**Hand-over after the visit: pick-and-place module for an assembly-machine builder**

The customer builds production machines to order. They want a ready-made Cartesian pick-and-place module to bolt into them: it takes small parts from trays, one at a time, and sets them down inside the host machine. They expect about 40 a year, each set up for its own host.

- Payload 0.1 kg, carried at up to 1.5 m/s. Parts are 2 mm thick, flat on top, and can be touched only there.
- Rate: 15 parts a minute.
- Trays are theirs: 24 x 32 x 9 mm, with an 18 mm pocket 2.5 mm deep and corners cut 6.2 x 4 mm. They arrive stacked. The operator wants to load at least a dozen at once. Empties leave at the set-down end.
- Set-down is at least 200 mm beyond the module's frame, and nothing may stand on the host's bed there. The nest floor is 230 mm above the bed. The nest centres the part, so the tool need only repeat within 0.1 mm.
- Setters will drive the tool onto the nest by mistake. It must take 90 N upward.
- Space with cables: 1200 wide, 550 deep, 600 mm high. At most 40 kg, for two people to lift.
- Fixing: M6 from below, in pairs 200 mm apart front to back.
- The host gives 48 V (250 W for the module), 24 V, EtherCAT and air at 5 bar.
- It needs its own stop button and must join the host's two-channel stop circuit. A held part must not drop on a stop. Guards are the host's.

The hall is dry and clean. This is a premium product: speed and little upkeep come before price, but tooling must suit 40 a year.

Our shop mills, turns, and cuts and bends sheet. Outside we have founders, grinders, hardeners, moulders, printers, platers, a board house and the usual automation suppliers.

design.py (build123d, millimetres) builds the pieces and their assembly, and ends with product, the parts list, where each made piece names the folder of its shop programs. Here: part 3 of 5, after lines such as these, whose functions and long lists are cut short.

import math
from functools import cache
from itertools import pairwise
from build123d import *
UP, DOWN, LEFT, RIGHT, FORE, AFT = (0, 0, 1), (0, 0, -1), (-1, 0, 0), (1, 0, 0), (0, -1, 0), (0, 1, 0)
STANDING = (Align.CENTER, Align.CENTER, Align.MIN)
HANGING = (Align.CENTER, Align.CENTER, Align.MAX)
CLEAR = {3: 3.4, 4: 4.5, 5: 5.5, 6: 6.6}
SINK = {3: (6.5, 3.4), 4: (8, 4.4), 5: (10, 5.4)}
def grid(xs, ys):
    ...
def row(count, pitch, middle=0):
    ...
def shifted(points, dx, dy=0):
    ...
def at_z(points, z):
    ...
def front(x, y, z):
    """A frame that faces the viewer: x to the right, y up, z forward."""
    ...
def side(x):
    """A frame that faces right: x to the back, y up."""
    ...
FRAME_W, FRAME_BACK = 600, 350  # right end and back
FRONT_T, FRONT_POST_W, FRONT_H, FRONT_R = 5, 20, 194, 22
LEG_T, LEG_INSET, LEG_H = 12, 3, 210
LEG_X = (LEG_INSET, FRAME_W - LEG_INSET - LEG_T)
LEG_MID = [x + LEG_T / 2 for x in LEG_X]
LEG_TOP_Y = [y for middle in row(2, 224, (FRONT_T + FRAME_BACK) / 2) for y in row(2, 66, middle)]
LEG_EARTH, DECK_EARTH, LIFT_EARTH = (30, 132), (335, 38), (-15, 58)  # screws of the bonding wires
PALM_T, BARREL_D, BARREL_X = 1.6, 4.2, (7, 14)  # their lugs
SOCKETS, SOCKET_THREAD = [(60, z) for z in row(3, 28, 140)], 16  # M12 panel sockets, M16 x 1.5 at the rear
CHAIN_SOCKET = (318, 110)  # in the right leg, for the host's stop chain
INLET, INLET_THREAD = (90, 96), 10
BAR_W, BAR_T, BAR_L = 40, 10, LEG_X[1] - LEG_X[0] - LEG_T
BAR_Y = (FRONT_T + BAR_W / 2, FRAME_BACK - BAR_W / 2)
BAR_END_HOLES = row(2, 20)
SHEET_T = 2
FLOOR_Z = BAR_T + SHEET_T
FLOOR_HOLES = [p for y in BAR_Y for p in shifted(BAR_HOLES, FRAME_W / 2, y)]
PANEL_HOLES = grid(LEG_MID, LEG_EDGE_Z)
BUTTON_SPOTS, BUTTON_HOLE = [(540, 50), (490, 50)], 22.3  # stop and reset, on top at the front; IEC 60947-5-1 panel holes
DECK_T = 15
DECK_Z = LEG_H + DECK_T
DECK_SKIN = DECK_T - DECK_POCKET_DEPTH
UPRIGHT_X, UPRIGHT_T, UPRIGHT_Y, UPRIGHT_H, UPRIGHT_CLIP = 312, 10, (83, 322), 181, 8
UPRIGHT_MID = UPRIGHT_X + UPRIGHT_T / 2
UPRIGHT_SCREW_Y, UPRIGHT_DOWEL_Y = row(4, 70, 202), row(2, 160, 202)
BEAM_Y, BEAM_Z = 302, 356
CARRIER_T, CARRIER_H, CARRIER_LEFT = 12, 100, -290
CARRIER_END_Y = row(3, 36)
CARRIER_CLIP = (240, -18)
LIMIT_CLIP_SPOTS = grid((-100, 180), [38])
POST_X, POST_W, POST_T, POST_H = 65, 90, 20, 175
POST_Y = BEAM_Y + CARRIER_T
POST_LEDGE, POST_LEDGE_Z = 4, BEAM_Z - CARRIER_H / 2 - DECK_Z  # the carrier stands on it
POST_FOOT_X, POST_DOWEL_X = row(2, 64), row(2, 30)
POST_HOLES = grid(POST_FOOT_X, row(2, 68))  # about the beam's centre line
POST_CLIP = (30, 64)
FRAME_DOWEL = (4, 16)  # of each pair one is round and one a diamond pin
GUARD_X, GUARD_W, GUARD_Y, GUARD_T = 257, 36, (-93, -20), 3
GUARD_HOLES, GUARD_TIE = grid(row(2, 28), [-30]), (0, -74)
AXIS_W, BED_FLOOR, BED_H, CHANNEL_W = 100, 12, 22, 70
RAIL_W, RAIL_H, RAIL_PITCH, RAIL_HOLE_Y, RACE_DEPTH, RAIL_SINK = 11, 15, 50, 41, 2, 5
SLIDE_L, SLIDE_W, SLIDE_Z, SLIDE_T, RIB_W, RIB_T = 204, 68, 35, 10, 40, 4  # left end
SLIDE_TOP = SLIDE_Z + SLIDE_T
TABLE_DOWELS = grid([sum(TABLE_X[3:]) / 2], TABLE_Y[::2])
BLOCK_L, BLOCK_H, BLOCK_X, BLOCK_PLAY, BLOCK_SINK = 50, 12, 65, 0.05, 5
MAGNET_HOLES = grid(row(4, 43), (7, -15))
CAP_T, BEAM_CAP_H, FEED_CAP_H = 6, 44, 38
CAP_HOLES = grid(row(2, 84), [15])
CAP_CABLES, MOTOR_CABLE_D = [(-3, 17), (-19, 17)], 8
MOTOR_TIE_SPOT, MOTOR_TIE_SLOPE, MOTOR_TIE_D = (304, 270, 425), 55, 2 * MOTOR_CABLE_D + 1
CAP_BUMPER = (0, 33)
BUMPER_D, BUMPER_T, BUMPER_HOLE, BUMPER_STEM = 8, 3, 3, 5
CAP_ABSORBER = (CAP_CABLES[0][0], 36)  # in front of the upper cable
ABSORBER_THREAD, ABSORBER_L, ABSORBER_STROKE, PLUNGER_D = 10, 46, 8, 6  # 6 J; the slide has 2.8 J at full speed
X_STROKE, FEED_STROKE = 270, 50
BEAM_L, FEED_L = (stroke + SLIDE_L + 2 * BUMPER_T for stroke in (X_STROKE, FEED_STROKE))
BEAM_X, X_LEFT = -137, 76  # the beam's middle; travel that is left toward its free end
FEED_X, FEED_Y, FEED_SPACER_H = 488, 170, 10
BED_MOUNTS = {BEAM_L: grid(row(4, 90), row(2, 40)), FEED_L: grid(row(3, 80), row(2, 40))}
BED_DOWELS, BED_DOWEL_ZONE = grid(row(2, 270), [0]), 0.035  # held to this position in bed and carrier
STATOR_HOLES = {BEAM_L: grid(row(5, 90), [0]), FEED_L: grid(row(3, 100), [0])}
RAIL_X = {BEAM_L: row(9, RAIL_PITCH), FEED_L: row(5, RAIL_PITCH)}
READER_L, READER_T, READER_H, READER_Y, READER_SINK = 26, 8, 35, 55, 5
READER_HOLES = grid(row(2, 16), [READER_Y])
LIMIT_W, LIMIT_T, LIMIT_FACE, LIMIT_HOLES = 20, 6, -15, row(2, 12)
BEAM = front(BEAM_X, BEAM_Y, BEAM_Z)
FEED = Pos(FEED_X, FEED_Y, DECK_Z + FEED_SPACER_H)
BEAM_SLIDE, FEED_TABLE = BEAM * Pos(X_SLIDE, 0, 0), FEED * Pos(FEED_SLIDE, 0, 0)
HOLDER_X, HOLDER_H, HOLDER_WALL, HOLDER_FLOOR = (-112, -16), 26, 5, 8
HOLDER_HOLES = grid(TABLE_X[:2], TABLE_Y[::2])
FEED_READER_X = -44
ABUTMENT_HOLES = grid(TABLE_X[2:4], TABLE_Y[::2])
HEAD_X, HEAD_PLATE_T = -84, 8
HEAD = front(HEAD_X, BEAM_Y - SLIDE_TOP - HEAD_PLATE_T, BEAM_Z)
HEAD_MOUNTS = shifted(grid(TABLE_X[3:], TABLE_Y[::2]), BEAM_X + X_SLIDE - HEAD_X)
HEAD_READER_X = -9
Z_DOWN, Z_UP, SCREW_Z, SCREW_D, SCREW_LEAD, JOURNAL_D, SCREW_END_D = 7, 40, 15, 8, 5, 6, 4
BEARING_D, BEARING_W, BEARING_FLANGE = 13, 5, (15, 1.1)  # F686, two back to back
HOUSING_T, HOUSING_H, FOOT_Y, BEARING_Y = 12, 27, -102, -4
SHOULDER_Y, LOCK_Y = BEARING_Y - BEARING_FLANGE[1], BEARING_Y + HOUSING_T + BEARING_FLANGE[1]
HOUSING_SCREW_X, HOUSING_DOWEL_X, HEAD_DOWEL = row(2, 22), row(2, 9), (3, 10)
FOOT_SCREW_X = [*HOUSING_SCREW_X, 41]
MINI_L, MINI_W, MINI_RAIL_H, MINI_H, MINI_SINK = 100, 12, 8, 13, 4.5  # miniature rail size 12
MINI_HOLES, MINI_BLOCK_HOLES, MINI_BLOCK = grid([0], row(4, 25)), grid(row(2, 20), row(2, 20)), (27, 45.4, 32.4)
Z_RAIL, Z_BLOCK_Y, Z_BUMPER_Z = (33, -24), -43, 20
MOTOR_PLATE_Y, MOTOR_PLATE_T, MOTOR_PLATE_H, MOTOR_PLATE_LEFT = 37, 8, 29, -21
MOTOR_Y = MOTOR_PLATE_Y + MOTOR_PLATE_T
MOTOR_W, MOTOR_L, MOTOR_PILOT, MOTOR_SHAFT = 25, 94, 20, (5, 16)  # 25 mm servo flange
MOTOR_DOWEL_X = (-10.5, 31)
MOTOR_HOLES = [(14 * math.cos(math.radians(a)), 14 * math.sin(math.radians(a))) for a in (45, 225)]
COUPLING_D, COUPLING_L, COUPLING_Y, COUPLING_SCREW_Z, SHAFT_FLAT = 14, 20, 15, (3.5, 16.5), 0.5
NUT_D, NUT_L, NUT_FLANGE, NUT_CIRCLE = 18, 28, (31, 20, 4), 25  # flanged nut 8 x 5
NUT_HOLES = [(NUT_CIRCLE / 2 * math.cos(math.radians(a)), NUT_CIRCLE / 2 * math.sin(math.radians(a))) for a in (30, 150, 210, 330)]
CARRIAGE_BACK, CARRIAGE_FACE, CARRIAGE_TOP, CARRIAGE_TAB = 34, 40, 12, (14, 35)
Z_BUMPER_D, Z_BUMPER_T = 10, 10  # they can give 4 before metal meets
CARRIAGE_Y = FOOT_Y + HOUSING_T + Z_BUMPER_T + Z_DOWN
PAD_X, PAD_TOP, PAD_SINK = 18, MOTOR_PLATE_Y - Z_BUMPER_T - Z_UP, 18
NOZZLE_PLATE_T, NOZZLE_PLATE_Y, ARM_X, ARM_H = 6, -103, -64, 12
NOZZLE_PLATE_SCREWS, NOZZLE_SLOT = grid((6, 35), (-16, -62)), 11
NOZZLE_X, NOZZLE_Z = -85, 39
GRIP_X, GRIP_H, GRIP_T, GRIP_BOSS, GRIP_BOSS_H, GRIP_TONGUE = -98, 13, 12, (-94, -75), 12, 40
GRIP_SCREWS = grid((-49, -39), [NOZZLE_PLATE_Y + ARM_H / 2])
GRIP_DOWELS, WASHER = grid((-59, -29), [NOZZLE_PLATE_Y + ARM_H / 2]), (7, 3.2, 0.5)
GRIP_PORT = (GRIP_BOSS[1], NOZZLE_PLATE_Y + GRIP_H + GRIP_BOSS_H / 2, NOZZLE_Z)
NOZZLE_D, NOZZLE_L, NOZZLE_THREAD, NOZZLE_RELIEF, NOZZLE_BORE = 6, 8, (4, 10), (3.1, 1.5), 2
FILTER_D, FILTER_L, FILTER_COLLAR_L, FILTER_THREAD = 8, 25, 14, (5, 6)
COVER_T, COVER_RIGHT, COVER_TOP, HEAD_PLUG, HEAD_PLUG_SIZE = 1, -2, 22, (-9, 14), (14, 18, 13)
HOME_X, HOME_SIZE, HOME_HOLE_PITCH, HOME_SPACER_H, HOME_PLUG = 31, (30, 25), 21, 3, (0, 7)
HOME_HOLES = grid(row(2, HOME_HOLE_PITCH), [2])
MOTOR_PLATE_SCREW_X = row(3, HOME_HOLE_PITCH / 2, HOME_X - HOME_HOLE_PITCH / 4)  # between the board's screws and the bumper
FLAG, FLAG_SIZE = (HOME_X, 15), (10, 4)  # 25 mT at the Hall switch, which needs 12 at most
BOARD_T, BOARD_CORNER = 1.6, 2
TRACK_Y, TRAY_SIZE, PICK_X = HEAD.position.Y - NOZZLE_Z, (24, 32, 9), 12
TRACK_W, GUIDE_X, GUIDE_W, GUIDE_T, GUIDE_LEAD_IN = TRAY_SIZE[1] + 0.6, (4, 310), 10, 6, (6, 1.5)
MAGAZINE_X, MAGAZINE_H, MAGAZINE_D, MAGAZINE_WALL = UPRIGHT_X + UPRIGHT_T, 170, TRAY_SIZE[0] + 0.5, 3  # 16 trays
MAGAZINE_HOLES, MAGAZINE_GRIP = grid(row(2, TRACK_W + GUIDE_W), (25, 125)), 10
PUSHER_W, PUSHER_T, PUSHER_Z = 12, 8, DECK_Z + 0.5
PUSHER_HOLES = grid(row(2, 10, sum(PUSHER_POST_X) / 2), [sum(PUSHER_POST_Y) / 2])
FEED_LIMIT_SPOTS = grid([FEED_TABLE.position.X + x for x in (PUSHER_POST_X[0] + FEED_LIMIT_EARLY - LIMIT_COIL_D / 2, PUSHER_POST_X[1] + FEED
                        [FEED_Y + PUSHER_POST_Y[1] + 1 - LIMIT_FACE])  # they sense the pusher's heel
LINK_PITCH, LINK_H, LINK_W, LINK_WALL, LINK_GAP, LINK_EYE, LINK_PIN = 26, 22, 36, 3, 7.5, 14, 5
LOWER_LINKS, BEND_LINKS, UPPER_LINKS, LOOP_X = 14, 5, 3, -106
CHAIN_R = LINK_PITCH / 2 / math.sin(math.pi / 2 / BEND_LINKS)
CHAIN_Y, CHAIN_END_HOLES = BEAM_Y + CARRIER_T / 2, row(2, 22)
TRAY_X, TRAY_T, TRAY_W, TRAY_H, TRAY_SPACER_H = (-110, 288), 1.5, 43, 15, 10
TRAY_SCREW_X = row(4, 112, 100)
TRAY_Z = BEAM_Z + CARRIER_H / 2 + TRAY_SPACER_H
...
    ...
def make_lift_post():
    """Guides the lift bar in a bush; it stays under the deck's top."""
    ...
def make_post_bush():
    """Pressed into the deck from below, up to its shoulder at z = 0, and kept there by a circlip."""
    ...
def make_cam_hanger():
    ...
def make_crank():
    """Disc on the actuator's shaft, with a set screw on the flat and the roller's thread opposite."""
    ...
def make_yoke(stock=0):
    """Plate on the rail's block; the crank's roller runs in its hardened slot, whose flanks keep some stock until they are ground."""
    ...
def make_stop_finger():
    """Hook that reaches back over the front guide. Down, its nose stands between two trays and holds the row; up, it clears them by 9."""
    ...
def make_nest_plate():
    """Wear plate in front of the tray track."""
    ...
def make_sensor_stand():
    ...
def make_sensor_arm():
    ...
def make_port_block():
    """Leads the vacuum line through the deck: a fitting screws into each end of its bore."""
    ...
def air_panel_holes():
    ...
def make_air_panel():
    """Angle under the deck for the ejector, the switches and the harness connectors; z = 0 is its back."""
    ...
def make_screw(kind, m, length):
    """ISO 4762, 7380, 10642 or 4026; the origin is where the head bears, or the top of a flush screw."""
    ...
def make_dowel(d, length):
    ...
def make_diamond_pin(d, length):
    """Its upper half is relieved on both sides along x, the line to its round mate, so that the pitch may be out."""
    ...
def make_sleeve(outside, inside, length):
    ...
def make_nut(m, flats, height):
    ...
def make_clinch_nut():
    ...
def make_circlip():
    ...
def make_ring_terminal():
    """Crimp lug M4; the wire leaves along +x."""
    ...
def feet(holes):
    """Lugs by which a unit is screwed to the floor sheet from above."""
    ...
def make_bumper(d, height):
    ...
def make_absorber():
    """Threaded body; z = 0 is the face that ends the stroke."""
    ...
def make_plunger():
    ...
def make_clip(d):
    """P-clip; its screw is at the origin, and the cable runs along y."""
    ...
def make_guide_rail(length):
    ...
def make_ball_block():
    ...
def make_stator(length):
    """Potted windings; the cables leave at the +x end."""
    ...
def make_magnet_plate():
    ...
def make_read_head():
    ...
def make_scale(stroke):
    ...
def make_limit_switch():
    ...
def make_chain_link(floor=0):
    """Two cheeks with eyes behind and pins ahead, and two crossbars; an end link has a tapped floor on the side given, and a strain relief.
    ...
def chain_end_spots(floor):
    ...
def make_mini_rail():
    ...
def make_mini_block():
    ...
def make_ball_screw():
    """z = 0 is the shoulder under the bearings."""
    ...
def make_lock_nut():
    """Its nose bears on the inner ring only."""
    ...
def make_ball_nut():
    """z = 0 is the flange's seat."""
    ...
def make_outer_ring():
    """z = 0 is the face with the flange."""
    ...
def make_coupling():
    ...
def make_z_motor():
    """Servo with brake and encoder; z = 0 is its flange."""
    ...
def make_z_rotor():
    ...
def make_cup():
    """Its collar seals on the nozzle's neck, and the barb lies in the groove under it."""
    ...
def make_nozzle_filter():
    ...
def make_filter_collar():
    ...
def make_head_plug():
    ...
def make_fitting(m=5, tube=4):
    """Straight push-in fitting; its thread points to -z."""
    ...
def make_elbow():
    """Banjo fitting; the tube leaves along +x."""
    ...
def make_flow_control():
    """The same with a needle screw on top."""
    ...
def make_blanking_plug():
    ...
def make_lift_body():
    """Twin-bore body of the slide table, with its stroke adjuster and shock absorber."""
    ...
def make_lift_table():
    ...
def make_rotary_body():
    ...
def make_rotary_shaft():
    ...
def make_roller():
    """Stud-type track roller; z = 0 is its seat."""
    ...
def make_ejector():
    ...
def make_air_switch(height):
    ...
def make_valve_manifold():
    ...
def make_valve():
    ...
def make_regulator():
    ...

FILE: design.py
def make_line_filter():
    r, h = LINE_FILTER_SIZE[0] / 2, LINE_FILTER_SIZE[1] / 2
    return turned([(2.1, -h), (4, -h), (4, 8 - h), (r, 10 - h), (r, h - 10), (4, h - 8), (4, h), (2.1, h)])


# ---------------------------------------------------------------- Bought: electrics
def make_socket(contacts, pin, keys):
    """M12 panel socket; the number of contacts and the keyways (angle, width) let only its own plug in."""
    with BuildPart() as socket:
        add(turned([(0, -15), (SOCKET_THREAD / 2, -15), (SOCKET_THREAD / 2, 0), (7, 0), (7, 8), (6, 8), (6, 0), (4.2, 0), (4.2, 7), (0, 7)]))
        with BuildSketch():
            RegularPolygon(9.5, 6, major_radius=False)
            Circle(6.5, mode=Mode.SUBTRACT)
        extrude(amount=4)
        with BuildSketch(Plane.XY.offset(7)):
            with PolarLocations(2.3, contacts, 180 / contacts):
                Circle(pin / 2)
            for angle, width in keys:
                with PolarLocations(4.2, 1, angle):
                    Rectangle(1.8, width)
        extrude(amount=-6, mode=Mode.SUBTRACT)
    return socket.part


def make_power_socket():
    return make_socket(4, 1.5, [(90, 3.2), (180, 1)])  # L-coded, IEC 61076-2-111


def make_logic_socket():
    return make_socket(4, 1, [(90, 1.5)])  # A-coded, IEC 61076-2-101


def make_bus_socket():
    return make_socket(4, 1, [(90, 1.5), (210, 1.5)])  # D-coded, IEC 61076-2-101


def make_chain_socket():
    return make_socket(8, 0.8, [(90, 1.5)])  # A-coded with eight contacts, IEC 61076-2-101


def make_stop_button():
    return turned([(0, -16), (11, -16), (11, 0), (14.5, 0), (14.5, 10), (10, 12), (10, 18), (20, 20), (20, 26), (14, 31), (0, 32)])


def make_reset_button():
    return turned([(0, -16), (11, -16), (11, 0), (14.5, 0), (14.5, 10), (11.5, 10), (11.5, 9), (0, 9)])


@cache
def make_contact_block():
    with BuildPart() as contacts:
        slab(span(30), span(40), (-46, 0))
        bore([(0, 0, 0)], UP, 22, 16)
    return contacts.part


def make_safety_relay():
    w, length, h = RELAY_SIZE
    with BuildPart() as relay:
        add(slice_body(span(w), h, length))
        bore(at_z(RELAY_CLAMPS.values(), h), UP, 7, 4)
    return relay.part


def make_fibre_head():
    m, thread, shank = FIBRE_HEAD
    with BuildPart() as head:
        Cylinder(m / 2, thread, align=HANGING)
        with BuildSketch():
            RegularPolygon(2.5, 6, major_radius=False)
        extrude(amount=shank)
    return head.part


@cache
def make_servo_drive():
    w, d, h = DRIVE_SIZE
    with BuildPart() as drive:
        slab(span(w), span(d), (0, h))
        with Locations((0, -d / 2, 0)), Locations(*grid((-17, -10, 10, 17), [0])):
            Box(4, 12, h, align=STANDING, mode=Mode.SUBTRACT)  # cooling ribs
        bore([(0, y, h) for y in DRIVE_TOP_Y], UP, MOTOR_CABLE_D + 1, 4)
        bore([(0, -d / 2, z) for z in DRIVE_FRONT_Z], FORE, 7, 4)
        feet(DRIVE_HOLES)
    return drive.part


def make_terminal_strip():
    with BuildPart() as strip:
        slab(span(194), span(26), (0, STRIP_H))
        bore(at_z(grid(STRIP_X, STRIP_Y), STRIP_H), UP, 4, 3)
        feet(STRIP_HOLES)
    return strip.part


def make_fuse_block():
    """One inlet on the left; for each drive a blade fuse and an outlet on top."""
    w, d, h = FUSE_SIZE
    with BuildPart() as block:
        Box(w, d, h, align=STANDING)
        for x in FUSE_X:
            slab(span(4, x), (-14, -3), (h, h + 8))
        bore(at_z(grid(FUSE_X, [d / 4]), h), UP, 6, 4)
        bore([(-w / 2, -d / 4, h / 3)], LEFT, 7, 4)
        feet(FUSE_HOLES)
    return block.part


@cache
def make_harness_connector():
    w, h, d = HARNESS_SIZE
    with BuildPart() as connector:
        slab(span(w), span(h), (0, d / 2))
        slab(span(w - 4), span(h - 2), (d / 2, d))
        slab(span(6), (0, h / 2 + 1), (d / 2 - 4, d - 4))  # latch
        bore(at_z(grid(row(3, 6), row(2, 7)), d), UP, 3.5, 3)
        bore(at_z(HARNESS_HOLES, 0), DOWN, 3, 8)
    return connector.part


def make_sensor_box():
    w, length, h = SENSOR_BOX_SIZE
    with BuildPart() as box:
        slab(span(w), span(length), (0, h / 2))
        slab(span(w), span(length - 22), (h / 2, h))
        bore(at_z(grid([0], SENSOR_BOX_HOLES), h), UP, CLEAR[3], h)
        bore(at_z(grid([0], SENSOR_PLUG_Z), h), UP, 8, 7)
    return box.part


@cache
def make_sensor_plug():
    """Angled M8 plug; its cable leaves along +x."""
    with BuildPart() as plug:
        add(turned([(0, -6), (4, -6), (4, 0), (5, 0), (5, 7), (4.2, 7), (4.2, 19), (3, 20), (0, 20)]))
        boss([(0, 0, 15)], RIGHT, 7, 14)
    return plug.part


def make_part_sensor():
    with BuildPart() as sensor:
        slab(span(26, sum(x for x, _ in SENSOR_HOLES) / 2), (21, 43), (-12, 0))
        chamfer(sensor.edges().filter_by(Axis.Z).group_by(Axis.Y)[0], 3)
        boss([(SENSOR_HOLES[0][0] + 7, 27, 0)], UP, 8, 2)  # lens
        bore(at_z(SENSOR_HOLES, 0), UP, 3, 7)
    return sensor.part


def make_amplifier():
    with BuildPart() as amplifier:
        Box(*AMPLIFIER_SIZE, align=STANDING)
        bore(at_z(AMPLIFIER_HOLES, AMPLIFIER_SIZE[2]), UP, CLEAR[3], AMPLIFIER_SIZE[2])
    return amplifier.part


def make_din_rail(xs, holes):
    a, b, t = DIN_HAT / 2, DIN_W / 2, DIN_T
    half = [(a, 0), (a, DIN_H - t), (b, DIN_H - t), (b, DIN_H), (a - t, DIN_H), (a - t, t)]
    with BuildPart() as rail:
        with BuildSketch(Plane.YZ.offset(xs[0])):
            Polygon(*half, *[(-y, z) for y, z in reversed(half)], align=None)
        extrude(amount=xs[1] - xs[0])
        bore([(x, 0, t) for x, _ in holes], UP, CLEAR[4], t)
    return rail.part


def slice_body(xs, height, length=SLICE_L):
    """Housing that hooks under the flanges of the EN 60715 rail; the origin is on the rail's underside."""
    b, half = DIN_W / 2 + 0.05, length / 2
    foot = [(b, 2), (b - 0.6, 5), (b - 0.6, DIN_H - DIN_T - 0.05), (b, DIN_H - DIN_T - 0.05), (b, DIN_H)]
    with BuildPart() as body:
        with BuildSketch(Plane.YZ.offset(xs[0])):
            Polygon((half, 2), (half, height - 2), (half - 2, height), (2 - half, height), (-half, height - 2), (-half, 2), *[(-y, z) for y, z in foot], *reversed(foot), align=None)
        extrude(amount=xs[1] - xs[0])
    return body.part


def vents(x, w, heights, depth=10):
    for zs in heights:
        slab(span(w, x), (-SLICE_L / 2, depth - SLICE_L / 2), zs, Mode.SUBTRACT)


def wire_clamps():
    bore(at_z(grid(CLAMP_X, CLAMP_Y), SLICE_H), UP, 3.6, 4)
    with Locations(*at_z(shifted(grid(CLAMP_X, CLAMP_Y), 0, -7), SLICE_H)):
        Box(3, 4, 4, align=HANGING, mode=Mode.SUBTRACT)
    slab(span(9), (-56, -34), (SLICE_H - 0.6, SLICE_H), Mode.SUBTRACT)  # window for the status lamps


@cache
def make_input_slice():
    with BuildPart() as part:
        add(slice_body(span(SLICE_W - 0.4), SLICE_H))
        vents(0, 4.5, [(68, 76), (48, 63), (29, 44), (19, 23)])
        vents(0, 5.5, [(z, z + 1.5) for z in (4, 8, 12)], 1.5)
        for x in (-5, 5):
            vents(x, 1, [(2, SLICE_H - 7)], 1)
        wire_clamps()
    return part.part


@cache
def make_output_slice():
    with BuildPart() as part:
        add(slice_body(span(SLICE_W - 0.4), SLICE_H))
        vents(-2, 3, [span(5.5, z) for z in row(8, 9.4, 39)])
        vents(-5, 1, [(2, SLICE_H - 7)], 1)
        wire_clamps()
    return part.part


def make_coupler():
    w, h = COUPLER_LOW
    with BuildPart() as part:
        add(slice_body(span(SLICE_W - 0.4), SLICE_H))
        add(slice_body((0, SLICE_W / 2 + w), h))
        vents(0, 3.5, [span(4, z) for z in row(6, 9.8, 45)])
        for x, width in ((8.5, 3.5), (19, 12)):
            vents(x, width, [span(3, z) for z in (20.5, 30)])
        wire_clamps()
        slab(span(11.9, BUS_PLUG_SPOT[0]), span(8.3, BUS_PLUG_SPOT[1]), (h - 12, h), Mode.SUBTRACT)  # RJ45 socket, IEC 60603-7
        slab(span(6.4, BUS_PLUG_SPOT[0]), span(10.3, BUS_PLUG_SPOT[1] - 1), (h - 10, h - 3), Mode.SUBTRACT)  # undercut for the plug's latch
    return part.part


def make_bus_plug():
    with BuildPart() as plug:
        slab(span(11.7), span(8.1), (-12, 0))
        with BuildSketch(Plane.YZ):
            Polygon((-4, -9), (-4, -3.1), (-4.7, -3.1), align=None)  # latch
        extrude(amount=3, both=True)
        slab(span(14), span(13), (0, 22))
        boss([(0, 0, 22)], UP, 9, 10)
    return plug.part


def make_tee():
    """Swivelling run tee; its thread points to -z. Its branch, to +y, takes a gauge for the leak test and is plugged otherwise."""
    with BuildPart() as tee:
        add(turned([(0, -4), (2.5, -4), (2.5, 0), (4.5, 0), (4.5, TEE_H - 2), (3, TEE_H - 2), (3, TEE_H - 1), (4.5, TEE_H - 1), (4.5, TEE_H), (0, TEE_H)]))
        with BuildSketch():
            RegularPolygon(5, 6, major_radius=False)
        extrude(amount=5)
        boss([(0, 0, TEE_BRANCH_Z)], AFT, 8, TEE_BRANCH_L)
        boss([(0, TEE_BRANCH_L, TEE_BRANCH_Z)], AFT, 5, TEE_PLUG_L)
        boss([(0, TEE_BRANCH_L + TEE_PLUG_L, TEE_BRANCH_Z)], FORE, 8, 14)
        bore([(0, 0, TEE_H)], UP, 2.5, TEE_H + 4)
        bore([(0, 0, TEE_H)], UP, 4.2, 9)
    return tee.part


def make_cable_tie(d):
    with BuildPart() as tie:
        add(make_sleeve(d + 2, d, 2.5))
        slab(span(4.5), (d / 2, d / 2 + 4), (-1, 3.5))
    return tie.part


def make_end_slice():
    return slice_body((-END_SLICE[0], -0.2), END_SLICE[1])


# ---------------------------------------------------------------- Places
HERE = Location()
ON_DECK = Pos(0, 0, DECK_Z)
TURNED = Rot(0, 0, 180)
UPWARD = Rot(-90, 0, 0)  # turns a piece's z into the y of a frame that faces the viewer
Z_AXIS = HEAD * Pos(0, 0, SCREW_Z) * UPWARD
CARRIER = front(0, BEAM_Y + CARRIER_T, BEAM_Z)
POST = front(POST_X, POST_Y + POST_T, DECK_Z)
AIR_PANEL = front(0, AIR_PANEL_Y + SHEET_T, 0)
AIR_FACE = AIR_PANEL * Pos(0, 0, SHEET_T)
CAM_BACK = CAM * Pos(*CAM_RAIL, -HANGER_T) * Rot(0, 180, 0)
TERMINAL = Pos(0, DIN_Y, PLATE_Z)
CHAIN = front(LOOP_X, CHAIN_Y, CHAIN_Z)
BRACKET = HEAD * Pos(0, 0, MOTOR_PLATE_H)

FLOOR = Pos(0, 0, FLOOR_Z)
CARRIER_TOP = BEAM_Z + CARRIER_H / 2
BOARD_Z = BAR_T + STANDOFF[1]
HOME_BOARD = Z_AXIS * Pos(HOME_X, 0.5, MOTOR_Y + HOME_SPACER_H)
RELAY = FLOOR * Pos(*RELAY_SPOT)
MAGAZINE = side(MAGAZINE_X) * Pos(TRACK_Y, DECK_Z)
GUIDES = [ON_DECK * Pos(sum(GUIDE_X) / 2, TRACK_Y) * turn for turn in (HERE, TURNED)]
PUSHER = Pos(FEED_TABLE.position.X, FEED_Y, PUSHER_Z)
READERS = [BEAM * Pos(HEAD_X + HEAD_READER_X - BEAM_X, 0, 0), FEED_TABLE * Pos(FEED_READER_X, 0, 0)]
BEARINGS = [Z_AXIS * Pos(0, 0, SHOULDER_Y), Z_AXIS * Pos(0, 0, LOCK_Y) * Rot(180, 0, 0)]


def seats(frame, points, way):
    return [frame * place for place in facing(points, way)]


def on_upright(y, z):
    """A frame on the upright's left face: x toward the viewer, y up."""
    return Plane(origin=(UPRIGHT_X, y, z), x_dir=FORE, z_dir=LEFT).location


def cap_places(frame, length):
    """The cap at the far end and the one at the cable end, z outward."""
    return [frame * Plane(origin=(s * length / 2, 0, 0), x_dir=(0, s, 0), z_dir=(s, 0, 0)).location for s in (-1, 1)]


def pin_pair(frame, points, z, length):
    """Places of a round pin and its diamond mate, half of each on either side of z, their x along the line between them."""
    a, b = (Vector(*p, z - length / 2) for p in points)
    return [frame * Plane(origin=p, x_dir=b - a, z_dir=UP).location for p in (a, b)]


def block_places(frame):
    return [frame * turn * Pos(s * x, 0, 0) for s, turn in ((1, HERE), (-1, TURNED)) for x in (-BLOCK_X, BLOCK_X)]


def chain_pins():
    """The chain's pivots from the fixed end round the loop to the moving end."""
    lower = [(k * LINK_PITCH, 0) for k in range(LOWER_LINKS, 0, -1)]
    turns = [math.pi * k / BEND_LINKS for k in range(BEND_LINKS + 1)]
    loop = [(-CHAIN_R * math.sin(t), CHAIN_R * (1 - math.cos(t))) for t in turns]
    return lower + loop + [(k * LINK_PITCH, 2 * CHAIN_R) for k in range(1, UPPER_LINKS + 1)]


def chain_bend(k, travel=0):
    """The angle at pivot k when the slide has moved by travel; the loop rolls half as far."""
    def entered(u):
        u = max(-1, min(1, u))
        return 0.5 + u - u * abs(u) / 2

    u = k - LOWER_LINKS + travel / 2 / LINK_PITCH
    return 180 / BEND_LINKS * (entered(u) - entered(u - BEND_LINKS))


LINKS = [CHAIN * Location(((a[0] + b[0]) / 2, (a[1] + b[1]) / 2), math.degrees(math.atan2(b[1] - a[1], b[0] - a[0]))) for a, b in pairwise(chain_pins())]
BEAM_CAPS, FEED_CAPS = cap_places(BEAM, BEAM_L), cap_places(FEED, FEED_L)
ABSORBERS = [cap * Pos(*CAP_ABSORBER, -BUMPER_T) * Rot(180, 0, 0) for cap in BEAM_CAPS]
FRAME_PINS = [pin_pair(HERE, grid([UPRIGHT_MID], UPRIGHT_DOWEL_Y), DECK_Z, FRAME_DOWEL[1]), pin_pair(HERE, post_spots(POST_DOWEL_X), DECK_Z, FRAME_DOWEL[1]), pin_pair(BEAM, BED_DOWELS, 0, FRAME_DOWEL[1])]
SMALL_PINS = [pin_pair(BEAM_SLIDE, TABLE_DOWELS, SLIDE_TOP, HEAD_DOWEL[1]), pin_pair(HEAD, head_dowel_spots(), 0, HEAD_DOWEL[1]), pin_pair(HEAD, motor_plate_spots(MOTOR_DOWEL_X), 0, HEAD_DOWEL[1]),
              pin_pair(HEAD * Rot(180, 0, 0), [(x, -y) for x, y in GRIP_DOWELS], -CARRIAGE_FACE, HEAD_DOWEL[1])]
CABLE_CLIP = CARRIER * Pos(*CARRIER_CLIP, CARRIER_T) * Rot(0, 0, 115)
FILTER_CLIP = on_upright(*filter_screw_spot())
MOTOR_TIE = Pos(*MOTOR_TIE_SPOT) * Rot(0, 90 - MOTOR_TIE_SLOPE, 0)
TUBE_CLIPS = [POST * Pos(*POST_CLIP, POST_T + POST_LEDGE) * Rot(0, 0, -90), on_upright(*UPRIGHT_CLIP_SPOT) * Rot(0, 0, -90), side(UPRIGHT_X + UPRIGHT_T) * Pos(*FEED_CLIP_SPOT),
              *[place * Rot(0, 0, -90) for place in seats(CARRIER, at_z(LIMIT_CLIP_SPOTS, 0), DOWN)]]
EARTH_LUGS = [side(LEG_X[0] + LEG_T) * Pos(*LEG_EARTH) * Rot(0, 0, -90), seats(HERE, at_z([DECK_EARTH], LEG_H), DOWN)[0] * Rot(0, 0, 90), LIFT * Pos(*LIFT_EARTH, LIFT_H) * Rot(0, 0, 135),
              BRACKET * Pos(*BRACKET_EARTH, SHEET_T) * Rot(0, 0, -90)]
SENSOR_PLUGS = [on_upright(*SENSOR_BOX) * Pos(0, z, SENSOR_BOX_SIZE[2]) * TURNED for z in SENSOR_PLUG_Z]
FLOW_CONTROLS = [*[place * Rot(0, 0, -90) for place in seats(LIFT, LIFT_PORTS, RIGHT)], *[place * TURNED for place in seats(CAM, ROTARY_PORTS, LEFT)]]
ELBOWS = [place * TURNED for place in seats(AIR_FACE * Pos(*EJECTOR_SPOT), EJECTOR_PORTS, UP)]
PORT_FITTINGS = seats(ON_DECK, at_z([PORT_BLOCK_SPOT], PORT_BLOCK_SIZE[2]), UP) + seats(ON_DECK, at_z([PORT_BLOCK_SPOT], 0), DOWN)
INLET_FITTINGS = seats(side(LEG_X[0]), at_z([INLET], 0), DOWN) + seats(side(LEG_X[0]), at_z([INLET], LEG_T), UP)
STOP_PLACE, RESET_PLACE = (ON_DECK * Pos(*spot) for spot in BUTTON_SPOTS)
PANEL_SOCKETS = seats(side(LEG_X[0]), at_z(SOCKETS, 0), DOWN) + seats(side(LEG_X[1]), at_z([CHAIN_SOCKET], LEG_T), UP)
FIBRE_PLACE = seats(GUIDES[0], [fibre_spot()], FORE)[0]
GRIP_SEATS = seats(HEAD, at_z(GRIP_SCREWS, NOZZLE_Z - GRIP_T / 2), DOWN)

# ---------------------------------------------------------------- Fastenings: kind, thread, length, seats
# Screws on the slides, the head, the lift and the crank, and all that clamp sheet or a clip, go in with thread lock
CAP, BUTTON, FLAT, SET = "Cap screw", "Button screw", "Countersunk screw", "Set screw"
STANDARD = {CAP: "ISO4762", BUTTON: "ISO7380", FLAT: "ISO10642", SET: "ISO4026"}
BAR_ENDS = [(y + dy, BAR_T / 2) for y in BAR_Y for dy in BAR_END_HOLES]


def axis_fastenings(name, frame, table, length):
    caps = cap_places(frame, length)
    return {
        f"{name} stator": (CAP, 4, 12, seats(frame, at_z(STATOR_HOLES[length], BED_FLOOR / 2), DOWN)),
        **{f"{name} {rail} rail": (CAP, 4, 20, seats(frame, at_z(grid(RAIL_X[length], [y]), BED_H + RAIL_H - RAIL_SINK), UP)) for rail, y in (("datum", -RAIL_HOLE_Y), ("pushed", RAIL_HOLE_Y))},
        f"{name} preload": (SET, 3, 4, seats(frame, push_spots(length), AFT)),
        f"{name} blocks": (CAP, 3, 12, seats(table, at_z(block_screw_spots(), SLIDE_Z - BLOCK_H + BLOCK_SINK), DOWN)),
        f"{name} magnets": (CAP, 3, 16, seats(table, at_z(MAGNET_HOLES, SLIDE_TOP - SINK[3][1]), UP)),
        f"{name} end cap": (FLAT, 4, 16, seats(caps[0], at_z(CAP_HOLES, CAP_T - 0.12), UP)),
        f"{name} cable cap": (FLAT, 4, 16, seats(caps[1], at_z(CAP_HOLES, CAP_T - 0.12), UP)),
    }


FASTENINGS = {
    "left leg": (CAP, 4, 20, seats(side(LEG_X[0]), at_z(BAR_ENDS, 0), DOWN)),
    "right leg": (CAP, 4, 20, seats(side(LEG_X[1]), at_z(BAR_ENDS, LEG_T), UP)),
    "floor sheet": (BUTTON, 4, 8, seats(FLOOR, at_z([p for p in FLOOR_HOLES if p not in PLATE_HOLES], 0), UP)),
    "floor units": (BUTTON, 4, 8, seats(FLOOR, at_z(floor_unit_holes(), UNIT_FOOT_T), UP)),
    "relay rail": (BUTTON, 4, 8, seats(RELAY, at_z(RELAY_RAIL_HOLES, DIN_T), UP)),
    "stop board": (BUTTON, 3, 8, seats(Pos(*BOARD_SPOT), at_z(BOARD_HOLES, BOARD_Z + BOARD_T), UP)),
    "terminal plate": (BUTTON, 4, 12, seats(HERE, at_z(PLATE_HOLES, PLATE_Z), UP)),
    "terminal rail": (BUTTON, 4, 8, seats(HERE, at_z(DIN_HOLES, PLATE_Z + DIN_T), UP)),
    "front frame": (FLAT, 4, 12, seats(front(0, 0, 0), at_z(PANEL_HOLES, -0.12), UP)),
    "rear panel": (BUTTON, 4, 10, seats(front(0, FRAME_BACK, 0), at_z(PANEL_HOLES, -SHEET_T), DOWN)),
    **{f"deck {end}": (CAP, 5, 20, seats(ON_DECK, at_z(grid([x], LEG_TOP_Y), -SINK[5][1]), UP)) for end, x in zip(("left", "right"), LEG_MID)},
    "hangers": (CAP, 5, 20, seats(ON_DECK, at_z(hanger_spots(), -SINK[5][1]), UP)),
    "upright": (CAP, 5, 25, seats(HERE, at_z(grid([UPRIGHT_MID], UPRIGHT_SCREW_Y), LEG_H), DOWN)),
    "post foot": (CAP, 6, 30, seats(HERE, at_z(post_spots(POST_FOOT_X), LEG_H), DOWN)),
    "post": (CAP, 6, 30, seats(CARRIER, at_z(shifted(POST_HOLES, POST_X), -POST_T), DOWN)),
    "carrier end": (CAP, 6, 20, seats(CARRIER, [(UPRIGHT_X + UPRIGHT_T, y, CARRIER_T / 2) for y in CARRIER_END_Y], RIGHT)),
    "guard": (BUTTON, 4, 10, seats(CARRIER, at_z(shifted(GUARD_HOLES, GUARD_X), -GUARD_T), DOWN)),
    "beam bed": (CAP, 5, 20, seats(BEAM, at_z(BED_MOUNTS[BEAM_L], -CARRIER_T), DOWN)),
    "feed bed": (CAP, 5, 35, seats(FEED, at_z(BED_MOUNTS[FEED_L], -FEED_SPACER_H - DECK_T), DOWN)),
    **axis_fastenings("beam", BEAM, BEAM_SLIDE, BEAM_L),
    **axis_fastenings("feed", FEED, FEED_TABLE, FEED_L),
    "feed load": (CAP, 4, 12, seats(FEED_TABLE, at_z(HOLDER_HOLES + ABUTMENT_HOLES, SLIDE_TOP + HOLDER_FLOOR - SINK[4][1]), UP)),
    "pusher post": (CAP, 4, 12, seats(FEED_TABLE, at_z(PUSHER_HOLES, SLIDE_TOP + HOLDER_FLOOR - SINK[4][1]), UP)),
    "pusher": (CAP, 4, 12, seats(PUSHER, at_z(PUSHER_HOLES, SINK[4][1]), DOWN)),
    **{f"{name} reader": (CAP, 3, 35, seats(place, at_z(READER_HOLES, SLIDE_TOP - READER_H + READER_SINK), DOWN)) for name, place in zip(("head", "feed"), READERS)},
    "feed limits": (CAP, 3, 12, seats(ON_DECK, at_z(feed_limit_holes(), LIMIT_T), UP)),
    "magazine": (CAP, 3, 16, seats(MAGAZINE, at_z(MAGAZINE_HOLES, MAGAZINE_GRIP), UP)),
    "guides": (CAP, 3, 8, seats(ON_DECK, at_z(guide_spots(), GUIDE_T - SINK[3][1]), UP)),
    "limit switches": (CAP, 3, 12, seats(HERE, [(x + dx, CHAIN_Y, CARRIER_TOP + LIMIT_T) for x in limit_x() for dx in LIMIT_HOLES], UP)),
    "chain tray": (BUTTON, 3, 16, seats(HERE, at_z(grid(TRAY_SCREW_X, [CHAIN_Y]), TRAY_Z + TRAY_T), UP)),
    "fixed end": (BUTTON, 3, 5, seats(LINKS[0] * Pos(0, TRAY_T, 0), chain_end_spots(1), AFT)),
    "moving end": (BUTTON, 3, 6, seats(LINKS[-1] * Pos(0, -SHEET_T, 0), chain_end_spots(-1), FORE)),
    "head plate": (CAP, 4, 12, seats(HEAD, at_z(HEAD_MOUNTS, -SINK[4][1]), UP)),
    "z rail": (CAP, 3, 10, seats(HEAD, at_z(shifted(MINI_HOLES, *Z_RAIL), MINI_RAIL_H - MINI_SINK), UP)),
    "z block": (CAP, 3, 12, seats(HEAD, at_z(shifted(MINI_BLOCK_HOLES, Z_RAIL[0], Z_BLOCK_Y), CARRIAGE_FACE - PAD_SINK), UP)),
    "bearing block": (CAP, 3, 35, seats(HEAD, at_z(housing_holes(HOUSING_SCREW_X[1:], BEARING_Y), HOUSING_H), UP)),
    "foot block": (CAP, 3, 35, seats(HEAD, at_z(housing_holes(FOOT_SCREW_X[1:], FOOT_Y), HOUSING_H), UP)),
    "head cover": (CAP, 3, 35, seats(HEAD, at_z(cover_screw_spots(), HOUSING_H + COVER_T), UP)),
    "head plug": (BUTTON, 3, 6, seats(HEAD, at_z([plug_screw_spot()], HOUSING_H), DOWN)),
    "ball nut": (BUTTON, 3, 10, seats(Z_AXIS, at_z(NUT_HOLES, CARRIAGE_Y - NUT_FLANGE[2]), DOWN)),
    "motor": (CAP, 3, 14, seats(Z_AXIS, at_z(MOTOR_HOLES, MOTOR_PLATE_Y), DOWN)),
    "motor plate": (BUTTON, 3, 35, seats(HEAD, at_z(motor_plate_spots(MOTOR_PLATE_SCREW_X[:-1]), MOTOR_PLATE_H), UP)),
    "coupling": (SET, 3, 5, seats(Z_AXIS, [(0, SHAFT_FLAT - d / 2 - 5, COUPLING_Y + z) for d, z in zip((SCREW_END_D, MOTOR_SHAFT[0]), COUPLING_SCREW_Z)], FORE)),
    "home board": (BUTTON, 3, 10, seats(HOME_BOARD, at_z(HOME_HOLES, BOARD_T), UP)),
    "chain bracket": (BUTTON, 3, 8, seats(HEAD, at_z(BRACKET_SCREWS[:1], MOTOR_PLATE_H + SHEET_T), UP)),
    "bracket foot": (BUTTON, 3, 35, seats(HEAD, at_z(BRACKET_SCREWS[1:], MOTOR_PLATE_H + SHEET_T), UP)),
    "nozzle plate": (BUTTON, 4, 12, seats(HEAD, at_z(NOZZLE_PLATE_SCREWS, CARRIAGE_FACE + NOZZLE_PLATE_T), UP)),
    "nozzle holder": (CAP, 3, 12, [place * Pos(0, 0, WASHER[2]) for place in GRIP_SEATS]),
    "lift body": (CAP, 4, 20, seats(LIFT, at_z(LIFT_MOUNTS, -HANGER_T), DOWN)),
    "lift bar": (CAP, 4, 10, seats(LIFT, [(x, LIFT_BAR_Y + LIFT_BAR_T - SINK[4][1], LIFT_BAR_Z) for x in LIFT_BAR_SCREW_X], AFT)),
    "lift posts": (CAP, 4, 16, seats(LIFT, [(x, LIFT_BAR_Y, LIFT_BAR_Z) for x in LIFT_POST_X], FORE)),
    "lift arm": (CAP, 4, 10, seats(HERE, at_z(LIFT_ARM_HOLES, LIFT_ARM_Z + LIFT_ARM_T - SINK[4][1]), UP)),
    "rotary": (CAP, 4, 40, seats(CAM, at_z(ROTARY_HOLES, ROTARY_L - ROTARY_SINK), UP)),
    "cam rail": (CAP, 3, 10, seats(CAM_BACK, at_z(MINI_HOLES, MINI_RAIL_H - MINI_SINK), UP)),
    "crank": (SET, 4, 10, seats(CAM, [(0, ROTARY_SHAFT_D / 2 - SHAFT_FLAT + 10, CRANK_Z + CRANK_T / 2)], AFT)),
    "yoke": (CAP, 3, 8, seats(CAM, at_z(shifted(MINI_BLOCK_HOLES, CAM_RAIL[0], CAM_BLOCK_Y), YOKE_Z - YOKE_T), DOWN)),
    "finger": (CAP, 3, 16, seats(CAM, at_z(grid([CAM_RAIL[0]], FINGER_SCREW_Y), YOKE_Z - YOKE_T - FINGER_W), DOWN)),
    "nest plate": (FLAT, 4, 12, seats(ON_DECK, at_z(NEST_PLATE_HOLES, NEST_PLATE_T - 0.12), UP)),
    "amplifier": (BUTTON, 3, 16, seats(ON_DECK, at_z(shifted(AMPLIFIER_HOLES, *AMPLIFIER_SPOT), AMPLIFIER_SIZE[2]), UP)),
    "sensor stand": (CAP, 4, 25, seats(HERE, at_z(stand_spots(), LEG_H), DOWN)),
    "sensor arm": (CAP, 3, 10, seats(STAND, at_z(STAND_ARM_HOLES, STAND_T + SENSOR_ARM_T), UP)),
    "part sensor": (CAP, 3, 10, seats(STAND, at_z(SENSOR_HOLES, STAND_T + SENSOR_ARM_T), UP)),
    "port block": (CAP, 4, 20, seats(ON_DECK, at_z(shifted(PORT_BLOCK_HOLES, *PORT_BLOCK_SPOT), PORT_BLOCK_SIZE[2] - SINK[4][1]), UP)),
    "air panel": (BUTTON, 4, 8, seats(HERE, at_z(AIR_PANEL_SCREWS, LEG_H - SHEET_T), DOWN)),
    "air units": (BUTTON, 3, 8, seats(AIR_PANEL, at_z(air_panel_holes(), 0), DOWN)),
    "sensor box": (CAP, 3, 16, seats(on_upright(*SENSOR_BOX), at_z(grid([0], SENSOR_BOX_HOLES), SENSOR_BOX_SIZE[2] / 2), UP)),
    "front clips": (BUTTON, 3, 8, [place * Pos(0, 0, 2) for place in (CABLE_CLIP, TUBE_CLIPS[0])]),
    "upright clips": (BUTTON, 3, 8, [place * Pos(0, 0, 2) for place in (FILTER_CLIP, TUBE_CLIPS[1])]),
    "feed clip": (BUTTON, 3, 8, [TUBE_CLIPS[2] * Pos(0, 0, 2)]),
    "carrier clips": (BUTTON, 3, 8, [place * Pos(0, 0, 2) for place in TUBE_CLIPS[3:5]]),
    **{f"{name} earth": (BUTTON, 4, 8, [place * Pos(0, 0, PALM_T)]) for name, place in zip(("leg", "deck", "lift"), EARTH_LUGS)},
}


def screws(kind, m, length):
    """Every screw of one size, in the order of the table."""
    return [place * make_screw(kind, m, length) for *size, places in FASTENINGS.values() if size == [kind, m, length] for place in places]


def screws_of(*fastenings):
    """The names of the copies that make these fastenings."""
    names, counts = {}, {}
    for key, (kind, m, length, places) in FASTENINGS.items():
        piece = f"{kind} M{m}x{length}"
        first = counts.get(piece, 0)
        counts[piece] = first + len(places)
        names[key] = [f"{piece}-{k + 1}" for k in range(first, counts[piece])]
    return [name for key in fastenings for name in names[key]]


if __name__ == "__main__":
    assembly = Compound(children=[
        Pos(0, 0, LEG_H) * make_deck(),  # Deck-1
        side(LEG_X[0]) * make_left_leg(),  # Left leg-1
        side(LEG_X[1]) * make_right_leg(),  # Right leg-1
        front(0, FRONT_T, 0) * make_front_frame(),  # Front frame-1
        front(0, FRAME_BACK + SHEET_T, 0) * make_rear_panel(),  # Rear panel-1
        *[Pos(FRAME_W / 2, y, 0) * make_floor_bar() for y in BAR_Y],  # Floor bar
        Pos(0, 0, BAR_T) * make_floor_sheet(),  # Floor sheet-1
        side(UPRIGHT_X) * make_upright(),  # Upright-1
        POST * make_beam_post(),  # Beam post-1
        *[pair[0] * make_dowel(*FRAME_DOWEL) for pair in FRAME_PINS],  # Frame dowel
        *[pair[1] * make_diamond_pin(*FRAME_DOWEL) for pair in FRAME_PINS],  # Frame diamond pin
        CARRIER * make_beam_carrier(),  # Beam carrier-1
        CARRIER * Pos(GUARD_X, 0, -GUARD_T) * make_cable_guard(),  # Cable guard-1

        BEAM * make_beam_bed(),  # Beam bed-1
        BEAM * make_stator(BEAM_L),  # Beam stator-1
        *[BEAM * turn * make_guide_rail(BEAM_L) for turn in (HERE, TURNED)],  # Beam rail
        *[place * make_ball_block() for place in block_places(BEAM_SLIDE)],  # Beam ball block
        BEAM_SLIDE * make_magnet_plate(),  # Beam magnet plate-1
        BEAM * Pos(HEAD_X + HEAD_READER_X - X_LEFT - BEAM_X, 0, 0) * make_scale(X_STROKE),  # Beam scale-1
        FEED * make_feed_bed(),  # Feed bed-1
        FEED * make_stator(FEED_L),  # Feed stator-1
        *[FEED * turn * make_guide_rail(FEED_L) for turn in (HERE, TURNED)],  # Feed rail
        *[place * make_ball_block() for place in block_places(FEED_TABLE)],  # Feed ball block
        FEED_TABLE * make_magnet_plate(),  # Feed magnet plate-1
        FEED_TABLE * Pos(FEED_READER_X, 0, 0) * make_scale(FEED_STROKE),  # Feed scale-1
        *[table * make_slide() for table in (BEAM_SLIDE, FEED_TABLE)],  # Slide
        BEAM_CAPS[0] * make_end_cap(),  # End cap-1
        BEAM_CAPS[1] * make_cable_cap(),  # Cable cap-1
        FEED_CAPS[0] * make_feed_end_cap(),  # Feed end cap-1
        FEED_CAPS[1] * make_feed_cable_cap(),  # Feed cable cap-1
        *[place * make_absorber() for place in ABSORBERS],  # Shock absorber
        *[place * make_plunger() for place in ABSORBERS],  # Absorber plunger
        *[cap * Pos(*CAP_ABSORBER, CAP_T) * make_nut(ABSORBER_THREAD, 13, 4) for cap in BEAM_CAPS],  # Absorber nut
        *[seats(cap, at_z([CAP_BUMPER], 0), DOWN)[0] * make_bumper(BUMPER_D, BUMPER_T) for cap in FEED_CAPS],  # Bumper
        *[place * make_read_head() for place in READERS],  # Read head
        *[Pos(*p) * make_limit_switch() for p in at_z(grid(limit_x(), [CHAIN_Y]), CARRIER_TOP) + at_z(FEED_LIMIT_SPOTS, DECK_Z)],  # Limit switch
        *[FEED * Pos(x, y, -FEED_SPACER_H) * make_sleeve(10, 5.3, FEED_SPACER_H) for x, y in BED_MOUNTS[FEED_L]],  # Feed spacer
        FEED_TABLE * Pos(0, 0, SLIDE_TOP) * make_tray_holder(),  # Tray holder-1
        FEED_TABLE * Pos(0, 0, SLIDE_TOP) * make_abutment(),  # Abutment-1
        PUSHER * Pos(0, 0, PUSHER_T) * make_pusher_post(),  # Pusher post-1
        PUSHER * make_pusher(),  # Pusher-1
        MAGAZINE * make_magazine(),  # Magazine-1
        *[place * make_track_guide() for place in GUIDES],  # Track guide
        ON_DECK * Pos(PICK_X, TRACK_Y) * make_tray(),  # Tray-1
        *[Pos(x, CHAIN_Y, CARRIER_TOP) * make_sleeve(6, 3.2, TRAY_SPACER_H) for x in TRAY_SCREW_X],  # Tray spacer
        Pos(0, CHAIN_Y, TRAY_Z) * make_chain_tray(),  # Chain tray-1
        LINKS[0] * make_chain_link(1),  # Chain fixed end-1
        *[place * make_chain_link() for place in LINKS[1:-1]],  # Chain link
        LINKS[-1] * make_chain_link(-1),  # Chain moving end-1

        HEAD * make_head_plate(),  # Head plate-1
        *[pair[0] * make_dowel(*HEAD_DOWEL) for pair in SMALL_PINS],  # Head dowel
        *[pair[1] * make_diamond_pin(*HEAD_DOWEL) for pair in SMALL_PINS],  # Head diamond pin
        *[place * make_mini_rail() for place in (HEAD * Pos(*Z_RAIL), CAM_BACK)],  # Miniature rail
        *[place * make_mini_block() for place in (HEAD * Pos(Z_RAIL[0], Z_BLOCK_Y), CAM_BACK * Pos(0, CAM_BLOCK_Y - CAM_RAIL[1]))],  # Miniature rail block
        Z_AXIS * Pos(0, 0, FOOT_Y) * make_foot_block(),  # Foot block-1
        Z_AXIS * Pos(0, 0, BEARING_Y) * make_bearing_block(),  # Bearing block-1
        *[place * make_outer_ring() for place in BEARINGS],  # Bearing outer ring
        *[place * make_sleeve(8.2, JOURNAL_D, BEARING_W) for place in BEARINGS],  # Bearing inner ring
        Z_AXIS * Pos(0, 0, SHOULDER_Y + BEARING_W) * make_bearing_spacer(),  # Bearing spacer-1
        Z_AXIS * Pos(0, 0, LOCK_Y) * make_lock_nut(),  # Bearing lock nut-1
        Z_AXIS * Pos(0, 0, SHOULDER_Y) * make_ball_screw(),  # Ball screw-1
        Z_AXIS * Pos(0, 0, CARRIAGE_Y) * make_ball_nut(),  # Ball nut-1
        Z_AXIS * Pos(0, 0, COUPLING_Y) * make_coupling(),  # Coupling-1
        Z_AXIS * Pos(0, 0, MOTOR_PLATE_Y) * make_motor_plate(),  # Motor plate-1
        Z_AXIS * Pos(0, 0, MOTOR_Y) * make_z_motor(),  # Z motor-1

        Z_AXIS * Pos(0, 0, MOTOR_Y) * make_z_rotor(),  # Z rotor-1
        HEAD * Pos(Z_RAIL[0], FOOT_Y + HOUSING_T, Z_BUMPER_Z) * UPWARD * make_bumper(Z_BUMPER_D, Z_BUMPER_T),  # Head bumper-1
        HEAD * Pos(HOME_X, MOTOR_PLATE_Y, Z_BUMPER_Z) * Rot(90, 0, 0) * make_bumper(Z_BUMPER_D, Z_BUMPER_T),  # Head bumper-2
        *[HOME_BOARD * Pos(x, y, -HOME_SPACER_H) * make_sleeve(6, 3.2, HOME_SPACER_H) for x, y in HOME_HOLES],  # Board spacer
        HOME_BOARD * make_home_board(),  # Home board-1
        HEAD * Pos(0, 0, HOUSING_H) * make_head_cover(),  # Head cover-1
        HEAD * Pos(*HEAD_PLUG, HOUSING_H + COVER_T) * make_head_plug(),  # Head plug-1
        BRACKET * make_chain_bracket(),  # Chain bracket-1
        BRACKET * Pos(*BRACKET_EARTH) * make_dowel(*EARTH_STUD),  # Earth stud-1
        EARTH_LUGS[3] * Pos(0, 0, PALM_T) * make_nut(4, 7, 3.2),  # Earth nut-1
        HEAD * make_z_carriage(),  # Z carriage-1
        HEAD * Pos(*FLAG, CARRIAGE_BACK) * make_dowel(*FLAG_SIZE),  # Flag magnet-1
        HEAD * Pos(0, 0, CARRIAGE_FACE) * make_nozzle_plate(),  # Nozzle plate-1
        HEAD * make_nozzle_holder(),  # Nozzle holder-1
        HEAD * Pos(NOZZLE_X, NOZZLE_PLATE_Y, NOZZLE_Z) * UPWARD * make_nozzle(),  # Nozzle-1
        HEAD * Pos(NOZZLE_X, NOZZLE_PLATE_Y - NOZZLE_L, NOZZLE_Z) * UPWARD * make_cup(),  # Suction cup-1
        *[place * make_sleeve(*WASHER) for place in GRIP_SEATS],  # Washer M3
        HEAD * Pos(*GRIP_PORT) * Rot(0, 90, 0) * make_nozzle_filter(),  # Nozzle filter-1
        HEAD * Pos(*GRIP_PORT) * Rot(0, 90, 0) * Pos(0, 0, FILTER_L) * make_filter_collar(),  # Filter collar-1

        LIFT * make_lift_hanger(),  # Lift hanger-1
        LIFT * make_lift_body(),  # Lift cylinder body-1
        LIFT * make_lift_table(),  # Lift cylinder table-1
        *[LIFT * Pos(REED_SLOT[0], y, REED_SLOT[1]) * UPWARD * make_dowel(REED_D, REED_L) for y in REED_Y],  # Lift reed switch
        LIFT * Pos(0, LIFT_BAR_Y, LIFT_BAR_Z) * UPWARD * make_lift_bar(),  # Lift bar-1
        *[LIFT * Pos(x, LIFT_BAR_Y + LIFT_BAR_T, LIFT_BAR_Z) * UPWARD * make_lift_post() for x in LIFT_POST_X],  # Lift post
        Pos(0, 0, LIFT_ARM_Z) * make_lift_arm(),  # Lift arm-1
        *[Pos(x, y, LIFT_ARM_Z) * make_dowel(*LIFT_PIN) for x, y in LIFT_PIN_SPOTS],  # Lift pin
        *[Pos(x, y, LEG_H) * make_post_bush() for x, y in BUSH_SPOTS],  # Post bush
        *[Pos(x, y, LEG_H + CIRCLIP_Z) * make_circlip() for x, y in BUSH_SPOTS],  # Bush circlip
        CAM * make_cam_hanger(),  # Cam hanger-1
        CAM * make_rotary_body(),  # Rotary actuator body-1
        CAM * make_rotary_shaft(),  # Rotary actuator shaft-1
        CAM * Pos(0, 0, CRANK_Z) * make_crank(),  # Crank-1
        CAM * Pos(0, -CRANK_R, CRANK_Z) * Rot(180, 0, 0) * make_roller(),  # Track roller-1
        CAM * Pos(0, 0, YOKE_Z) * make_yoke(),  # Yoke-1
        CAM * Pos(CAM_RAIL[0], 0, YOKE_Z - YOKE_T) * make_stop_finger(),  # Stop finger-1
        *[place * make_flow_control() for place in FLOW_CONTROLS],  # Flow control
        *[place * make_ring_terminal() for place in EARTH_LUGS],  # Ring terminal

        ON_DECK * make_nest_plate(),  # Nest plate-1
        FIBRE_PLACE * make_fibre_head(),  # Fibre head-1
        ON_DECK * Pos(*AMPLIFIER_SPOT) * make_amplifier(),  # Fibre amplifier-1
        STAND * make_sensor_stand(),  # Sensor stand-1
        STAND * Pos(0, 0, STAND_T) * make_sensor_arm(),  # Sensor arm-1
        STAND * Pos(0, 0, STAND_T) * make_part_sensor(),  # Part sensor-1
        ON_DECK * Pos(*PORT_BLOCK_SPOT) * make_port_block(),  # Port block-1
        PORT_FITTINGS[0] * make_tee(),  # Run tee-1
        PORT_FITTINGS[1] * make_fitting(),  # Tube fitting-1
        FILTER_CLIP * make_clip(LINE_FILTER_SIZE[0]),  # Filter clip-1
        on_upright(*LINE_FILTER) * Pos(0, 0, LINE_FILTER_SIZE[0] / 2 + 1) * UPWARD * make_line_filter(),  # Line filter-1
        *[place * make_clip(4.4) for place in TUBE_CLIPS],  # Tube clip
        CABLE_CLIP * make_clip(MOTOR_CABLE_D + 0.6),  # Cable clip-1
        on_upright(*SENSOR_BOX) * make_sensor_box(),  # Sensor box-1
        *[place * make_sensor_plug() for place in SENSOR_PLUGS],  # Sensor plug

        AIR_PANEL * make_air_panel(),  # Air panel-1
        AIR_FACE * Pos(*EJECTOR_SPOT) * make_ejector(),  # Vacuum ejector-1
        *[place * make_elbow() for place in ELBOWS],  # Elbow fitting
        AIR_FACE * Pos(VACUUM_SWITCH[0], SWITCH_TOP) * make_air_switch(VACUUM_SWITCH[1]),  # Vacuum switch-1
        AIR_FACE * Pos(PRESSURE_SWITCH[0], SWITCH_TOP) * make_air_switch(PRESSURE_SWITCH[1]),  # Pressure switch-1
        *[AIR_FACE * Pos(*spot) * make_harness_connector() for spot in HARNESS_SPOTS],  # Harness connector
        FLOOR * Pos(*VALVE_SPOT) * make_valve_manifold(),  # Valve manifold-1
        *[FLOOR * Pos(*VALVE_SPOT) * Pos(x, 0, MANIFOLD_SIZE[2]) * make_valve() for x in VALVE_X],  # Solenoid valve
        seats(FLOOR * Pos(*VALVE_SPOT), [(VALVE_X[0], -MANIFOLD_SIZE[1] / 2, VALVE_PORT_Z[0])], FORE)[0] * make_blanking_plug(),  # Blanking plug-1
        FLOOR * Pos(*REGULATOR_SPOT) * make_regulator(),  # Regulator-1
        *[place * make_fitting(INLET_THREAD, 6) for place in INLET_FITTINGS],  # Inlet fitting
        PANEL_SOCKETS[0] * make_power_socket(),  # Power socket-1
        PANEL_SOCKETS[1] * make_logic_socket(),  # Logic socket-1
        PANEL_SOCKETS[2] * make_bus_socket(),  # Bus socket-1
        PANEL_SOCKETS[3] * make_chain_socket(),  # Stop chain socket-1
        *[FLOOR * Pos(*spot) * make_servo_drive() for spot in DRIVE_SPOTS],  # Servo drive
        FLOOR * Pos(*STRIP_SPOT) * make_terminal_strip(),  # Terminal strip-1
        FLOOR * Pos(*FUSE_SPOT) * make_fuse_block(),  # Fuse block-1
        *[place * make_clinch_nut() for place in seats(HERE, at_z(clinch_spots(), BAR_T), DOWN)],  # Clinch nut
        *[Pos(x, y, BAR_T) * make_sleeve(STANDOFF[0], 3, STANDOFF[1]) for x, y in standoff_spots()],  # Standoff
        Pos(*BOARD_SPOT, BOARD_Z) * make_stop_board(),  # Stop board-1
        STOP_PLACE * make_stop_button(),  # Emergency stop button-1
        STOP_PLACE * Pos(0, 0, -DECK_SKIN) * make_contact_block(),  # Emergency stop contacts-1
        RESET_PLACE * make_reset_button(),  # Reset button-1
        RESET_PLACE * Pos(0, 0, -DECK_SKIN) * make_contact_block(),  # Reset contacts-1
        RELAY * make_din_rail(span(RELAY_RAIL_L), RELAY_RAIL_HOLES),  # Relay rail-1
        RELAY * make_safety_relay(),  # Safety relay-1

        FLOOR * make_terminal_plate(),  # Terminal plate-1
        TERMINAL * make_din_rail(DIN_X, DIN_HOLES),  # DIN rail-1
        *[place * make_nut(4, 7, 3.2) for place in seats(FLOOR, at_z(DIN_HOLES, 0), DOWN)],  # Nut M4
        TERMINAL * Pos(SLICE_X0, 0, 0) * make_end_slice(),  # End slice-1
        *[TERMINAL * Pos(SLICE_X[k], 0, 0) * make_input_slice() for k in range(SLICE_COUNT) if k not in OUTPUT_SLICES],  # Input slice
        *[TERMINAL * Pos(SLICE_X[k], 0, 0) * make_output_slice() for k in OUTPUT_SLICES],  # Output slice
        TERMINAL * Pos(SLICE_X[-1], 0, 0) * make_coupler(),  # Bus coupler-1
        TERMINAL * Pos(SLICE_X[-1], 0, COUPLER_LOW[1]) * Pos(*BUS_PLUG_SPOT) * make_bus_plug(),  # Bus plug-1
        *[front(x, TIE_Y, TIE_Z) * make_cable_tie(TIE_D) for x in LOOMS],  # Cable tie
        MOTOR_TIE * make_cable_tie(MOTOR_TIE_D),  # Motor cable tie-1

        *screws(CAP, 3, 8),  # Cap screw M3x8
        *screws(CAP, 3, 10),  # Cap screw M3x10
        *screws(CAP, 3, 12),  # Cap screw M3x12
        *screws(CAP, 3, 14),  # Cap screw M3x14
        *screws(CAP, 3, 16),  # Cap screw M3x16
        *screws(CAP, 3, 35),  # Cap screw M3x35
        *screws(CAP, 4, 10),  # Cap screw M4x10
        *screws(CAP, 4, 12),  # Cap screw M4x12
        *screws(CAP, 4, 16),  # Cap screw M4x16
        *screws(CAP, 4, 20),  # Cap screw M4x20
        *screws(CAP, 4, 25),  # Cap screw M4x25
        *screws(CAP, 4, 40),  # Cap screw M4x40
        *screws(CAP, 5, 20),  # Cap screw M5x20
        *screws(CAP, 5, 25),  # Cap screw M5x25
        *screws(CAP, 5, 35),  # Cap screw M5x35
        *screws(CAP, 6, 20),  # Cap screw M6x20
        *screws(CAP, 6, 30),  # Cap screw M6x30
        *screws(BUTTON, 3, 5),  # Button screw M3x5
        *screws(BUTTON, 3, 6),  # Button screw M3x6
        *screws(BUTTON, 3, 8),  # Button screw M3x8
        *screws(BUTTON, 3, 10),  # Button screw M3x10
        *screws(BUTTON, 3, 16),  # Button screw M3x16
        *screws(BUTTON, 3, 35),  # Button screw M3x35
        *screws(BUTTON, 4, 8),  # Button screw M4x8
        *screws(BUTTON, 4, 10),  # Button screw M4x10
        *screws(BUTTON, 4, 12),  # Button screw M4x12
        *screws(FLAT, 4, 12),  # Countersunk screw M4x12
        *screws(FLAT, 4, 16),  # Countersunk screw M4x16
